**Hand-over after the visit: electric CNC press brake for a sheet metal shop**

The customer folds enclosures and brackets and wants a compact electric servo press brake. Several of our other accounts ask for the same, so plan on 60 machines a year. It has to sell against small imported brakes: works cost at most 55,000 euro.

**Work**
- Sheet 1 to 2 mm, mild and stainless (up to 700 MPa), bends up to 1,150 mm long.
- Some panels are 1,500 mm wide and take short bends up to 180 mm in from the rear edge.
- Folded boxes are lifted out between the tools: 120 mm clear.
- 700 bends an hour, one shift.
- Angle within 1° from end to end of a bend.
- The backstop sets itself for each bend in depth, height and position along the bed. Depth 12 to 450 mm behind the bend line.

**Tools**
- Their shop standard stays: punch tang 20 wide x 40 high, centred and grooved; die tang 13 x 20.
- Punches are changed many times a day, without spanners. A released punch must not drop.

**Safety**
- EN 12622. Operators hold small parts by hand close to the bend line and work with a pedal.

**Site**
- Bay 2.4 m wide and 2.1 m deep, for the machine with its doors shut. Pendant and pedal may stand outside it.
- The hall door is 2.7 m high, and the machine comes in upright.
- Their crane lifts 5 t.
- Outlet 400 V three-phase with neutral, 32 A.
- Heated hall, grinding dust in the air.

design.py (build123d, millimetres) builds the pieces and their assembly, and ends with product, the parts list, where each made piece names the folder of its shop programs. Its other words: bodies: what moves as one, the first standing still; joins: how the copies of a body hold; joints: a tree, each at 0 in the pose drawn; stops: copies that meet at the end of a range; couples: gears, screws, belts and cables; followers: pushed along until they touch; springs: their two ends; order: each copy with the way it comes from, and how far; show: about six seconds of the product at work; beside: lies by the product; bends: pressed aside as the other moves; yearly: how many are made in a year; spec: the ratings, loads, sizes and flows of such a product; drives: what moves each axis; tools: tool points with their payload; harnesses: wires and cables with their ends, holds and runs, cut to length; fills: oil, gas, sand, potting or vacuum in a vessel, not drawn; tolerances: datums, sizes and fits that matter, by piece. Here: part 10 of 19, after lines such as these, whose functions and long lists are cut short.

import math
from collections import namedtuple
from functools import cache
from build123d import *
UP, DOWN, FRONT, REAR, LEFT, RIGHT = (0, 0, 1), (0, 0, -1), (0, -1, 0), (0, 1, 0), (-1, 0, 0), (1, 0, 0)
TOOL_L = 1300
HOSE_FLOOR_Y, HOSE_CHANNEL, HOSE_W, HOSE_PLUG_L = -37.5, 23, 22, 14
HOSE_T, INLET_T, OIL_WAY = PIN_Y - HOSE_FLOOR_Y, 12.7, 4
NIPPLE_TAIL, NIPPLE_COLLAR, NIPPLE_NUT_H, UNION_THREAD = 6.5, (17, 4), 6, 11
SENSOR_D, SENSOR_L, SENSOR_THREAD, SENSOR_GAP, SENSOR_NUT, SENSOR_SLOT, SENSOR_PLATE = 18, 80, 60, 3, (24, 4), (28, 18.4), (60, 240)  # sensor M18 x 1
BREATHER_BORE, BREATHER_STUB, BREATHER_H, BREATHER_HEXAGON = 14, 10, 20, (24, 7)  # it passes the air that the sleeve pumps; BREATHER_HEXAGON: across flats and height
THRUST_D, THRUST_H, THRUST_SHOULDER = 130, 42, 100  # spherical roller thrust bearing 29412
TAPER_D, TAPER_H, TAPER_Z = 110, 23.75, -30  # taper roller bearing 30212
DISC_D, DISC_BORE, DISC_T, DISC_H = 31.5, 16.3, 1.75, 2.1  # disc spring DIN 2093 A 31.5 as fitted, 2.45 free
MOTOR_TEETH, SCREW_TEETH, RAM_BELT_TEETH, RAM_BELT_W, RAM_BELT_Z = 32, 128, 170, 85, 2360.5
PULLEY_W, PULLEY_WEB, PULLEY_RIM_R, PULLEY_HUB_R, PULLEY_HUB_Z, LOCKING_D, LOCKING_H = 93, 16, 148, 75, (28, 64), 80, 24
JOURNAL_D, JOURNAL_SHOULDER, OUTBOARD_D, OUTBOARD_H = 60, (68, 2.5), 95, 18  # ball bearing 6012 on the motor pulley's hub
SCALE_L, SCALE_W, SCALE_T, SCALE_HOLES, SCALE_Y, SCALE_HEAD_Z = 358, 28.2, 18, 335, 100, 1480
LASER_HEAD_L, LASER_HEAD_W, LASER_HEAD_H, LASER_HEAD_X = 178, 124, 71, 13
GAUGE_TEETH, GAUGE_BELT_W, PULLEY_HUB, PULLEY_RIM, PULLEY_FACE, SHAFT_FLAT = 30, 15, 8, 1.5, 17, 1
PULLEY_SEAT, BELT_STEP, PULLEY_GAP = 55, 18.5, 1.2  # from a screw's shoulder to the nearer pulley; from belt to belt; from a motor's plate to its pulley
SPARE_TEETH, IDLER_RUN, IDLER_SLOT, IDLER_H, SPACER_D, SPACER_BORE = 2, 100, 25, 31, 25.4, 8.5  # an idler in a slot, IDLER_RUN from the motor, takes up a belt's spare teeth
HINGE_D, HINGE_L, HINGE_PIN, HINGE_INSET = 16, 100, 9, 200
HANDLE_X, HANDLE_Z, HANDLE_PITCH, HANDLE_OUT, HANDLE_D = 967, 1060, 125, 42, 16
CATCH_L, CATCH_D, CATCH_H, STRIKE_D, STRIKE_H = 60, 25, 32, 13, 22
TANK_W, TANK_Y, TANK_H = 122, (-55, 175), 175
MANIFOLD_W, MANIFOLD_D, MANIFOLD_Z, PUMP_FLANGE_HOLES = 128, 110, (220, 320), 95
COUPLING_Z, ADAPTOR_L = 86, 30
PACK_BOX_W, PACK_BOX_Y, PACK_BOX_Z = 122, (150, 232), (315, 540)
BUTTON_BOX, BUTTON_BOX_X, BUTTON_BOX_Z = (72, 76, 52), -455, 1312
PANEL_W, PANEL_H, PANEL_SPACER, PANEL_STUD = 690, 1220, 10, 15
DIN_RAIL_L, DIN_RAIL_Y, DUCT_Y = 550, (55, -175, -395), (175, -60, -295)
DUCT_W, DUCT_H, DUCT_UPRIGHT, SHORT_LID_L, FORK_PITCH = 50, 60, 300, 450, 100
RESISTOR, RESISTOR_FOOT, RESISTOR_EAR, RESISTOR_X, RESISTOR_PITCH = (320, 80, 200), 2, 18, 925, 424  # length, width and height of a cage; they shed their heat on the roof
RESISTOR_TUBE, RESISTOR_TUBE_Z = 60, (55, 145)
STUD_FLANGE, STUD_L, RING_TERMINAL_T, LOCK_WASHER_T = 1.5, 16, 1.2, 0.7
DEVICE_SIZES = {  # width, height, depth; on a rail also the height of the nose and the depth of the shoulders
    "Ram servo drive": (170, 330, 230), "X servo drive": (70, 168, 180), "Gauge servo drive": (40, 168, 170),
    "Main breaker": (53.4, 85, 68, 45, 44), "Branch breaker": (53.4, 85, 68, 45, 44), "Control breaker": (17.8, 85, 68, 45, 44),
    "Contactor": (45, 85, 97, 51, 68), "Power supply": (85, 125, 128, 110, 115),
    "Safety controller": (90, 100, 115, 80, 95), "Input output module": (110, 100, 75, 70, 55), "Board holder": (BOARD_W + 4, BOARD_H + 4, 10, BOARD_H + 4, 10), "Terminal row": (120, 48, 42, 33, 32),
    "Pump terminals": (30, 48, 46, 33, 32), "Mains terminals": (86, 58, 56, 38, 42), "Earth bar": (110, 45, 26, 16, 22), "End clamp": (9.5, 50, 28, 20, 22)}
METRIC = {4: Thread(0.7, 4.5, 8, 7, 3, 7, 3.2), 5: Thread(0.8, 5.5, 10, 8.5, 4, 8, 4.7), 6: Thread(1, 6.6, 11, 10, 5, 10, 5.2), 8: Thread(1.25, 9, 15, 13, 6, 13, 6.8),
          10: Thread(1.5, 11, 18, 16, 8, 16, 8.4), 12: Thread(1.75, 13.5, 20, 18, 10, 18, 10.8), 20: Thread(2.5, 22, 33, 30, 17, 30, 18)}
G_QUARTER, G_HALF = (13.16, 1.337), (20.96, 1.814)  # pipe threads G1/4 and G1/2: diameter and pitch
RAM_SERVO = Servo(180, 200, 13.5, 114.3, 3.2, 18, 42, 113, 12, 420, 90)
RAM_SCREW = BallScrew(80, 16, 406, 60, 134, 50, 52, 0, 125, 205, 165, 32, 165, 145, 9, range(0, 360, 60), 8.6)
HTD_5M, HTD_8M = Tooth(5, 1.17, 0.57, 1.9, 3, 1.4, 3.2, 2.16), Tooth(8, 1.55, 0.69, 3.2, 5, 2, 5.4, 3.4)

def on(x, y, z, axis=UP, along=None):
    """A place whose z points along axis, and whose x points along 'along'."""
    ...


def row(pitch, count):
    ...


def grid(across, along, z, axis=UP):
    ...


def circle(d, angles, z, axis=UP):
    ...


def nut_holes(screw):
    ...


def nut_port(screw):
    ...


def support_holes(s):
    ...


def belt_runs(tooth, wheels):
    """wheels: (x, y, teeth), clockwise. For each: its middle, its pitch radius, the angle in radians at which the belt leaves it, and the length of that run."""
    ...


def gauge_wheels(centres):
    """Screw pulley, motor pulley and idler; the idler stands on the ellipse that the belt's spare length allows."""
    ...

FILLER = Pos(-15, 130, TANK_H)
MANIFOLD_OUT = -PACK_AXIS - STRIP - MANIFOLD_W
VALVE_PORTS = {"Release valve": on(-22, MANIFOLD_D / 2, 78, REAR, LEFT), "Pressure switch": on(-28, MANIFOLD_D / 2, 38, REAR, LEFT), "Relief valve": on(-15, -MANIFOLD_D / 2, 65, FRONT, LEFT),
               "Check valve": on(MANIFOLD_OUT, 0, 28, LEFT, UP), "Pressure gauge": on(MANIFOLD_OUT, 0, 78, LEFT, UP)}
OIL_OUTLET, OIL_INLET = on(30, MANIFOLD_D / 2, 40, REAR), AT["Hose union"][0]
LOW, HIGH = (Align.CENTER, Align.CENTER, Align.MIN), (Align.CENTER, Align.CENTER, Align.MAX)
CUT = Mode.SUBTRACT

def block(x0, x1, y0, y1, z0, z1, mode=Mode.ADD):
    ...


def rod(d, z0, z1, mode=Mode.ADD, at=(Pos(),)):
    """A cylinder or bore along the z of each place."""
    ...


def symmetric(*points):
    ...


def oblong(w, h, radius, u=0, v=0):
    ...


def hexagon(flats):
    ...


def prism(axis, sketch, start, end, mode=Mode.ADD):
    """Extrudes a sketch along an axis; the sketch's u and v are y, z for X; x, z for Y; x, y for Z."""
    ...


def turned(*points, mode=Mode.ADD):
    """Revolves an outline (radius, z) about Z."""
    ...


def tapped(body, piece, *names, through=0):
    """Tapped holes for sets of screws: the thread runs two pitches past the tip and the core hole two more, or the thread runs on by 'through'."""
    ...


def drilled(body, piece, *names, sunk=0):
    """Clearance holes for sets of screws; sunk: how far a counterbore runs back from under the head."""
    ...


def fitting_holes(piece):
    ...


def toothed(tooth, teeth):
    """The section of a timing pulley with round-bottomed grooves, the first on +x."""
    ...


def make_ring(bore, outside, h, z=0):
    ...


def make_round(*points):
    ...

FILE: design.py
def make_ball_nut(screw):
    with BuildPart() as nut:
        rod(screw.flange_d, -screw.flange_t, 0)
        Box(screw.flange_d, screw.flats, screw.flange_t, align=HIGH, mode=Mode.INTERSECT)
        rod(screw.nut_d, 0, screw.nut_l - screw.flange_t)
        rod(screw.hole, -screw.flange_t, 0, CUT, nut_holes(screw))
        Hole(screw.d / 2 + 0.2)
        if screw.sunk:
            rod(14, 0, screw.sunk, CUT, nut_holes(screw))
            rod(OIL_WAY, -screw.flange_t / 2 - OIL_WAY / 2, 0, CUT, [Pos(0, -screw.circle / 2, 0)])  # the grease port in the flange's face, and its way to the ball track
            rod(OIL_WAY - 1, 0, screw.circle / 2, CUT, [on(0, 0, -screw.flange_t / 2, FRONT)])
        else:
            rod(6, -7, 0, CUT, [nut_port(screw)])
            rod(16, 0, 2, CUT, [nut_port(screw)])
    return nut.part


def make_support(s):
    with BuildPart() as housing:
        block(-s.w / 2, s.w / 2, -s.axis, s.ears - s.axis, -s.length / 2, s.length / 2)
        block(-s.top / 2, s.top / 2, -s.axis, s.h - s.axis, -s.length / 2, s.length / 2)
        rod(METRIC[6].clear, -s.ears, 0, CUT, support_holes(s))
        Hole(0.7 * s.bore + 1.55)
    return housing.part


def make_support_bearing(s):
    return make_ring(s.bore - 0.012 * (not s.along), 1.4 * s.bore + 3, s.ring, -s.ring / 2)


def make_circlip(clip):
    inner, across = clip.groove / 2, clip.gap + clip.lug_w
    with BuildPart() as ring:
        with BuildSketch():
            with Locations((0, 0.2 * clip.back)):
                Circle(inner + 0.8 * clip.back)  # it thins toward its lugs
            with Locations((0, -0.6 * inner)):
                Rectangle(across + clip.lug_w, inner + clip.lug, align=(Align.CENTER, Align.MAX))
            Circle(inner + clip.lug, mode=Mode.INTERSECT)
            Circle(inner, mode=CUT)
            Rectangle(clip.gap, inner + 2 * clip.lug, align=(Align.CENTER, Align.MAX), mode=CUT)
            with Locations(*((x, -math.sqrt((inner + clip.lug - clip.hole) ** 2 - x ** 2)) for x in row(across, 2))):
                Circle(clip.hole / 2, mode=CUT)
        extrude(amount=clip.t)
    return ring.part


def make_thrust_bearing_shaft_ring():
    return make_round((30, 0), (56, 0), (56, 8), (60, 20), (44, 34), (36, 27), (30, 27))


def make_thrust_bearing_housing_ring():
    return make_round((THRUST_D / 2, 20.04), (THRUST_D / 2, THRUST_H), (44, THRUST_H), (44, 34.04), (60, 20.04))


def make_taper_bearing_outer_ring():
    return make_round((TAPER_D / 2, 0), (TAPER_D / 2, 19), (50.5, 19), (45.4, 0))


def make_taper_bearing_inner_ring():
    return make_round((30, 1.75), (45.83, 1.75), (50.46, 19), (44, TAPER_H), (30, TAPER_H))


def make_locking_ring():
    with BuildPart() as ring:
        add(make_ring(RAM_SCREW.end - 0.04, LOCKING_D + 0.04, LOCKING_H))  # as tightened
        rod(13, 0, 8, at=circle(65, range(0, 360, 30), LOCKING_H))
    return ring.part


def make_pulley(tooth, teeth, face, bore, key=0, hub=0, z=0):
    """A flanged timing pulley that stands on z, hub down; its set screws lie along x, the keyway on +y."""
    rim, flange = (PULLEY_RIM, 51) if tooth is HTD_5M else (2, 88)
    top = z + hub + 2 * rim + face
    with BuildPart() as pulley:
        prism("Z", toothed(tooth, teeth), z + hub + rim, top - rim)
        rod(flange, 0, rim, at=[Pos(0, 0, z + hub), Pos(0, 0, top - rim)])
        if hub:
            rod(33, z, z + hub)
            rod(5, -20, 20, CUT, [on(0, 0, z + hub / 2, RIGHT)])
        elif key:
            rod(8, 0, flange, CUT, [on(0, 0, (z + top) / 2, RIGHT)])
        rod(bore, z, top, CUT)
        if key:
            block(-key / 2, key / 2, 0, bore / 2 + 1.8 + key / 8, z, top, CUT)
    return pulley.part


def make_motor_pulley():
    with BuildPart() as pulley:
        add(make_pulley(HTD_8M, MOTOR_TEETH, PULLEY_W - 4, RAM_SERVO.shaft, RAM_SERVO.key, z=-PULLEY_W / 2))
        for d, h in (JOURNAL_SHOULDER, (JOURNAL_D + 0.02, JOURNAL_SHOULDER[1] + OUTBOARD_H)):
            add(make_ring(RAM_SERVO.shaft, d, h, PULLEY_W / 2))
    return pulley.part


def make_idler():
    return make_pulley(HTD_5M, GAUGE_TEETH, PULLEY_FACE, 22, z=PULLEY_HUB + PULLEY_GAP)


def make_idler_axle():
    low = PULLEY_HUB + PULLEY_GAP - 0.05
    high = low + 2 * PULLEY_RIM + PULLEY_FACE + 0.1
    return make_round((4, 0), (13, 0), (13, low), (10.95, low), (10.95, high), (13, high), (13, IDLER_H), (4, IDLER_H))


def make_belt(tooth, wheels, width):
    """An endless toothed belt round wheels (x, y, teeth), taken clockwise."""
    def point(middle, radius, angle, onward=0):
        return middle + Vector(radius, -onward, -width / 2).rotate(Axis.Z, math.degrees(angle))

    runs, deep, back, inside, start = belt_runs(tooth, wheels), -tooth.land - tooth.height, [], [], 0
    form = ((-tooth.root, -tooth.land), (-tooth.tip, deep), (tooth.tip, deep), (tooth.root, -tooth.land))
    for (middle, radius, angle, run), (next_middle, next_radius, next_angle, _) in zip(runs, runs[1:] + runs[:1]):
        wrap = (angle - next_angle) % math.tau
        length, arc = run + next_radius * wrap, [point(next_middle, next_radius + tooth.back, angle - share * wrap) for share in (0, 0.5, 1)]
        back += [Edge.make_line(point(middle, radius + tooth.back, angle), arc[0]), Edge.make_three_point_arc(*arc)]
        corners = [((k + 0.5) * tooth.pitch + u / 2 - start, h) for k in range(math.ceil((start + length) / tooth.pitch)) for u, h in form]
        inside += [point(middle, radius + h, angle, s) if s < run else point(next_middle, next_radius + h, angle - (s - run) / next_radius) for s, h in corners if 0 <= s < length]
        start += length
    with BuildPart() as belt:
        extrude(Face(Wire(back), [Wire.make_polygon(inside)]), amount=width, dir=UP, clean=False)
    return belt.part


def gauge_belt_teeth(centres):
    return round(2 * centres / HTD_5M.pitch) + GAUGE_TEETH


def make_gauge_belt(centres):
    return make_belt(HTD_5M, gauge_wheels(centres), GAUGE_BELT_W)


def make_limit_sensor():
    r, neck = SENSOR_D / 2, 9 - SENSOR_L
    return make_round((0, 0), (r, 0), (r, -SENSOR_THREAD), (r - 0.7, -SENSOR_THREAD), (r - 0.7, neck), (6, neck), (6, -SENSOR_L), (0, -SENSOR_L))


def make_sensor_nut():
    with BuildPart() as nut:
        prism("Z", hexagon(SENSOR_NUT[0]), 0, SENSOR_NUT[1])
        Hole(SENSOR_D / 2)
    return nut.part


def make_earth_stud():
    return make_round((0, 0), (7, 0), (7, STUD_FLANGE), (3, STUD_FLANGE), (3, STUD_L - 0.6), (2.4, STUD_L), (0, STUD_L))


def make_shoulder_screw(size):
    top = size.length + size.head_h
    with BuildPart() as screw:
        rod(size.thread, -size.thread_l, 0)
        rod(size.d - 0.04, 0, size.length)
        rod(size.head, size.length, top)
        prism("Z", hexagon(size.key), top - 0.55 * size.head_h, top, CUT)
    return screw.part


def make_cabinet_stud():
    with BuildPart() as stud:
        rod(8, -PANEL_STUD, PANEL_SPACER + PANEL_STUD)
        prism("Z", hexagon(17), 0, PANEL_SPACER)
    return stud.part


def make_clamp_hose():
    with BuildPart() as hose:  # its right end is vulcanised shut, its left end onto a steel nipple
        prism("X", oblong(HOSE_W, HOSE_T, 4, 0, -HOSE_T / 2), -TOOL_L / 2, TOOL_L / 2)
        prism("X", oblong(HOSE_W - 4, HOSE_T - 4, 2, 0, -HOSE_T / 2), HOSE_PLUG_L - TOOL_L / 2, TOOL_L / 2 - HOSE_PLUG_L, CUT)
        rod(NIPPLE_TAIL, 0, HOSE_PLUG_L, CUT, [on(-TOOL_L / 2, 0, -HOSE_T / 2, RIGHT)])
    return hose.part


def make_hose_nipple():
    with BuildPart() as nipple:
        rod(NIPPLE_TAIL, -HOSE_PLUG_L, 0)
        rod(NIPPLE_COLLAR[0], 0, NIPPLE_COLLAR[1])
        rod(G_QUARTER[0], 0, INLET_T + NIPPLE_NUT_H + 1 + UNION_THREAD)
        Hole(OIL_WAY / 2)
    return nipple.part


def make_nipple_nut():
    with BuildPart() as nut:
        prism("Z", hexagon(19), 0, NIPPLE_NUT_H)
        Hole(G_QUARTER[0] / 2)
    return nut.part


def make_hose_union():
    with BuildPart() as union:
        prism("Z", hexagon(19), 0, UNION_THREAD + 3)
        rod(18, UNION_THREAD + 3, ADAPTOR_L)
        rod(G_QUARTER[0], 0, UNION_THREAD, CUT)
        Hole(2.5)
    return union.part


def make_disc_spring():
    return make_round((DISC_D / 2, 0), (DISC_D / 2, DISC_T), (DISC_BORE / 2 + 1, DISC_H), (DISC_BORE / 2, DISC_H), (DISC_BORE / 2, DISC_H - DISC_T), (DISC_D / 2 - 1, 0))


def make_grease_nipple():
    head = make_round((0, 0), (3, 0), (3, 4.5), (2.45, 5.9), (2.45, 7.3), (3.25, 8.3), (3.25, 9.4), (1.6, 12), (0, 12))
    with BuildPart() as nipple:
        rod(6, -5.5, 0)
        prism("Z", Rot(0, 0, 30) * hexagon(9), 0, 12.5)
        with Locations(on(0, 0, 8, RIGHT)):
            add(head)
        rod(2.5, -5.5, 8, CUT)
    return nipple.part


def make_breather():
    r, (flats, h) = G_HALF[0] / 2, BREATHER_HEXAGON
    with BuildPart() as breather:
        turned((0, -BREATHER_STUB), (r, -BREATHER_STUB), (r, h), (r - 1.5, BREATHER_H), (0, BREATHER_H))
        prism("Z", hexagon(flats), 0, h)
        rod(BREATHER_BORE, -BREATHER_STUB, BREATHER_H - 3, CUT)
    return breather.part


def make_scale():
    with BuildPart() as scale:
        Box(SCALE_L, SCALE_W, SCALE_T, align=LOW)
        block(-124, 124, -SCALE_W / 2, -SCALE_W / 4, 7.5, 10.5, CUT)  # between the sealing lips
        drilled(scale, "Scale", "Scale body screw", sunk=4)
    return scale.part


def make_scale_head():
    with BuildPart() as head:
        Box(56, 16, SCALE_T, align=LOW)
        block(-11, 11, 8, 15, 7.8, 10.2)
        drilled(head, "Scale head", "Scale head screw", sunk=4)
    return head.part


def make_star_knob():
    with BuildPart() as knob:
        turned((0, 0), (4, 0), (4, 42), (9, 42), (9, 54), (20, 56), (20, 67, 3), (0, 67))
        rod(12, 54, 67, CUT, circle(44, range(0, 360, 60), 0))
    return knob.part


def make_laser_head():
    with BuildPart() as head:
        prism("X", oblong(LASER_HEAD_W, LASER_HEAD_H, 4, 0, -LASER_HEAD_H / 2), -LASER_HEAD_L / 2, LASER_HEAD_L / 2)
        add([make_laser_window(), make_laser_casing()], mode=CUT)
        tapped(head, "Laser head", "Laser head screw")
    return head.part


def make_laser_window():
    with BuildPart() as window:
        prism("X", oblong(80, 42, 10, 0, -LASER_HEAD_H / 2), -LASER_HEAD_L / 2, 3 - LASER_HEAD_L / 2)
    return window.part


def make_laser_casing():
    """The bare aluminium body, which shows between the black guards on both sides."""
    with BuildPart() as casing:
        prism("Y", oblong(115, 26, 3, -12, -32), -LASER_HEAD_W / 2, LASER_HEAD_W / 2)
    return casing.part


def make_button_box():
    w, h, d = BUTTON_BOX
    with BuildPart() as box:
        prism("Z", oblong(w, h, 6), 0, d)
        fillet(box.edges().group_by(Axis.Z)[-1], 2)
        for size, out in ((22, 16), (16, 32)):  # cable gland
            rod(size, 0, out, at=[on(0, h / 2, d / 2, REAR)])
        drilled(box, "Button box", "Button box screw", sunk=12)
    return box.part


def make_hinge_half(way):
    """way -1: the lower half with the pin; 1: the upper half with the socket."""
    r, end = HINGE_D / 2, way * HINGE_L / 2
    with BuildPart() as half:
        turned((0, 0), (r, 0), (r, end, 5.5), (0, end))
        block(0, r, 0, r, 0, end - 6 * way)  # welding lip
        rod(HINGE_PIN + 0.1 * (way > 0), 0, 36 + way, CUT if way > 0 else Mode.ADD)
    return half.part


def make_handle(d, out):
    with BuildPart() as handle:
        with BuildLine(Plane.XZ) as path:
            FilletPolyline((-HANDLE_PITCH / 2, 0), (-HANDLE_PITCH / 2, out), (HANDLE_PITCH / 2, out), (HANDLE_PITCH / 2, 0), radius=16)
        with BuildSketch():
            with Locations((-HANDLE_PITCH / 2, 0)):
                Circle(d / 2)
        sweep(path=path.line)
        rod(6, 0, 13, CUT, grid(HANDLE_PITCH, 0, 0))
    return handle.part


def make_catch_body(gap):
    with BuildPart() as body:
        block(-STRIKE_D - CATCH_D, -STRIKE_D - gap, -CATCH_L / 2, CATCH_L / 2, 0, CATCH_H)
        drilled(body, "Door catch", "Catch screw", sunk=5)
    return body.part


def make_catch_strike():
    with BuildPart() as strike:
        block(-STRIKE_D, 0, -CATCH_L / 2, CATCH_L / 2, (CATCH_H - STRIKE_H) / 2, (CATCH_H + STRIKE_H) / 2)
        drilled(strike, "Catch strike", "Strike screw", sunk=5)
    return strike.part


def make_oil_tank():
    middle, length = sum(TANK_Y) / 2, TANK_Y[1] - TANK_Y[0]
    with BuildPart() as tank:
        prism("Z", oblong(MANIFOLD_D, MANIFOLD_D, 8), MANIFOLD_Z[0] - 4, MANIFOLD_Z[0])
        for wall, mode in ((0, Mode.ADD), (3, CUT)):
            prism("Z", oblong(TANK_W - 2 * wall, length - 2 * wall, 28 - wall, 3, middle), wall, TANK_H - wall, mode)
            rod(104 - 2 * wall, TANK_H - wall, MANIFOLD_Z[0], mode)
        rod(38, -10, 0, at=[FILLER])
        rod(30, -10, 0, CUT, [FILLER])
        drilled(tank, "Oil tank", "Tank screw")
    return tank.part


def make_valve_block():
    h = MANIFOLD_Z[1] - MANIFOLD_Z[0]
    with BuildPart() as manifold:
        block(MANIFOLD_OUT, MANIFOLD_OUT + MANIFOLD_W, -MANIFOLD_D / 2, MANIFOLD_D / 2, 0, h)
        rod(60, h - 3, h, CUT)  # the motor's spigot
        rod(30, 0, h, CUT)
        rod(8, 0, MANIFOLD_D, CUT, [on(0, 0, COUPLING_Z, FRONT)])  # for the key
        tapped(manifold, "Valve block", "Pump motor screw", "Gear pump screw", "Tank screw", through=2)
        rod(16, -15, 0, CUT, VALVE_PORTS.values())
        rod(G_QUARTER[0], -12, 0, CUT, [OIL_OUTLET])
        drilled(manifold, "Valve block", "Valve block screw", sunk=10)
    return manifold.part


def make_gear_pump():
    with BuildPart() as pump:
        prism("Z", oblong(50, 56, 10), -65, 0)
        turned((0, -205), (18, -205), (18, -165), (6, -160), (6, -65), (0, -65))  # suction pipe and strainer
        rod(10.1, -50, 0, CUT)
        drilled(pump, "Gear pump", "Gear pump screw")
    return pump.part


def make_gear_pump_shaft():
    with BuildPart() as shaft:
        rod(10, -48, COUPLING_Z)
        rod(24, COUPLING_Z - 22, COUPLING_Z + 8)  # coupling
        rod(11, COUPLING_Z - 10, COUPLING_Z + 8, CUT)
        rod(5, 0, 12, CUT, [on(0, 0, COUPLING_Z, FRONT)])
    return shaft.part


def make_pump_motor():
    with BuildPart() as case:
        with BuildSketch(Plane.XY.offset(-33)):
            Circle(54)
            with PolarLocations(55, 30):
                Rectangle(12, 2.5)
        extrude(amount=-108)
        turned((0, -47), (59, -47), (59, -30), (45, -18), (45, 0), (30, 0), (30, 2.5), (0, 2.5))
        prism("Y", oblong(76, 80, 20, 0, -48), 40, 96)  # terminal box and lid
        prism("Y", oblong(80, 84, 22, 0, -48), 96, 104)
        prism("Z", oblong(MANIFOLD_D, MANIFOLD_D, 8), -9, 0)
        turned((0, -200), (61, -200, 12), (61, -140), (57, -140), (57, -197, 9), (0, -197))  # fan cowl
        with Locations((0, 0, -199)):
            with GridLocations(14, 14, 5, 5):
                Box(10, 10, 6, mode=CUT)
        rod(11.2, -150, 3, CUT)
        drilled(case, "Pump motor", "Pump motor screw")
    return case.part


def make_pump_motor_shaft():
    with BuildPart() as shaft:
        rod(11, -180, 23)
        with Locations((0, 0, -168)):
            with PolarLocations(22, 7):
                Box(44, 3, 20)
    return shaft.part


def make_cartridge(flats, d, length):
    with BuildPart() as valve:
        prism("Z", hexagon(flats), 0, 10)
        rod(16, -12, 0)
        turned((0, 10), (d / 2, 10), (d / 2, length - 8, 1), (d / 4, length - 8), (d / 4, length), (0, length))
    return valve.part


def make_pressure_gauge():
    with BuildPart() as gauge:
        rod(16, -12, 34)
        prism("Z", hexagon(22), 0, 8)
        rod(10, 0, 45, at=[on(0, 0, 26, RIGHT)])
        rod(54, 14, 38, at=[Pos(62, 0, 0)])
    return gauge.part


def make_pack_box():
    w, h = PACK_BOX_Y[1] - PACK_BOX_Y[0], PACK_BOX_Z[1] - PACK_BOX_Z[0]
    with BuildPart() as box:
        prism("Z", oblong(w, h, 6), 0, PACK_BOX_W)
        prism("Z", oblong(w - 6, h - 6, 3), 3, PACK_BOX_W, CUT)
        drilled(box, "Pack box", "Pack box screw")
        fitting_holes("Pack box")
    return box.part

def make_pack_box_lid():
    with BuildPart() as lid:
        prism("Z", oblong(PACK_BOX_Y[1] - PACK_BOX_Y[0], PACK_BOX_Z[1] - PACK_BOX_Z[0] + 16, 6), 0, 18)
        fillet(lid.edges().group_by(Axis.Z)[-1], 4)
    return lid.part


def make_pack_switch():
    with BuildPart() as switch:
        prism("Z", oblong(62, 66, 6, 0, -14), 18, 42)
    return switch.part


def make_pack_switch_knob():
    with BuildPart() as knob:
        rod(46, 42, 48, at=[Pos(0, -14, 0)])
        prism("Z", oblong(12, 50, 4, 0, -14), 48, 58)
    return knob.part


def make_lubricator():
    with BuildPart() as pump:
        prism("Z", oblong(170, 120, 15, 0, -65), 0, 130)
        prism("Z", oblong(176, 125, 6, 0, -62.5), 130, 250)
        block(-107.5, 107.5, -5, 0, 170, 210)
        drilled(pump, "Lubricator", "Lubricator screw")
    return pump.part


def make_servo_drive(name, screw):
    """It stands on a foot plate whose ears take the screws."""
    w, h, d = DEVICE_SIZES[name]
    top = h / 2 - 18
    with BuildPart() as unit:
        Box(w, h, 4, align=LOW)
        prism("Z", oblong(w, 2 * top, 3), 4, d)
        block(-15, 15, top - 22, top - 10, d - 1, d, CUT)  # display, keys and sockets
        rod(5, 0, 1.5, at=[Pos(x, top - 30, d) for x in row(8, 4)])
        with Locations(*[(0, top - 75 + y, d) for y in row(22, 3)]):
            Box(14, 16, 16, mode=CUT)
        with Locations(*[(x, y, d - 30) for x in row(7, int(w / 7) - 1) for y in row(2 * top, 2)]):  # air slots
            Box(3, 6, 36, mode=CUT)
        drilled(unit, name, screw)
    return unit.part


def make_braking_resistor():
    length, w, h = RESISTOR
    half = length / 2 - RESISTOR_EAR
    with BuildPart() as cage:
        Box(length, w, RESISTOR_FOOT, align=LOW)
        Box(2 * half, w, h, align=LOW)
        block(1 - half, half - 1, 1 - w / 2, w / 2 - 1, RESISTOR_FOOT, h - 1, CUT)
        with GridLocations(18, 1, 15, 1):  # air slots
            block(-4, 4, -w, w, 15, h - 15, CUT)
            block(-4, 4, 10 - w / 2, w / 2 - 10, h - 1, h, CUT)
        rod(RESISTOR_TUBE, -half, half, at=[on(0, 0, z, RIGHT) for z in RESISTOR_TUBE_Z])  # the wound tubes
        drilled(cage, "Braking resistor", "Resistor screw")
    return cage.part


def make_device_rail():
    with BuildPart() as rail:  # top-hat rail 35 x 7.5
        prism("X", symmetric((13.5, 0), (13.5, 6.5), (17.5, 6.5), (17.5, 7.5), (12.5, 7.5), (12.5, 1.2)), -DIN_RAIL_L / 2, DIN_RAIL_L / 2)
        drilled(rail, "Device rail", "Device rail screw")
    return rail.part


DUCT_HOOK = ((0, 8), (2, 6), (2, 3.5), (1.4, 3.5), (1.4, 2), (2.4, 0), (3.4, 0), (3.4, 7), (1.5, 9))  # the top of a finger: inward, down
LID_HOOK = ((0, -1.2), (0, 5.4), (1.4, 5.4), (1.95, 4.4), (1.95, 3.55), (1.3, 3.55), (1.3, 0))


def make_duct_lid(length):
    with BuildPart() as lid:
        prism("X", symmetric(*((DUCT_W / 2 - inward, -down) for inward, down in LID_HOOK)), -length / 2, length / 2)
    return lid.part
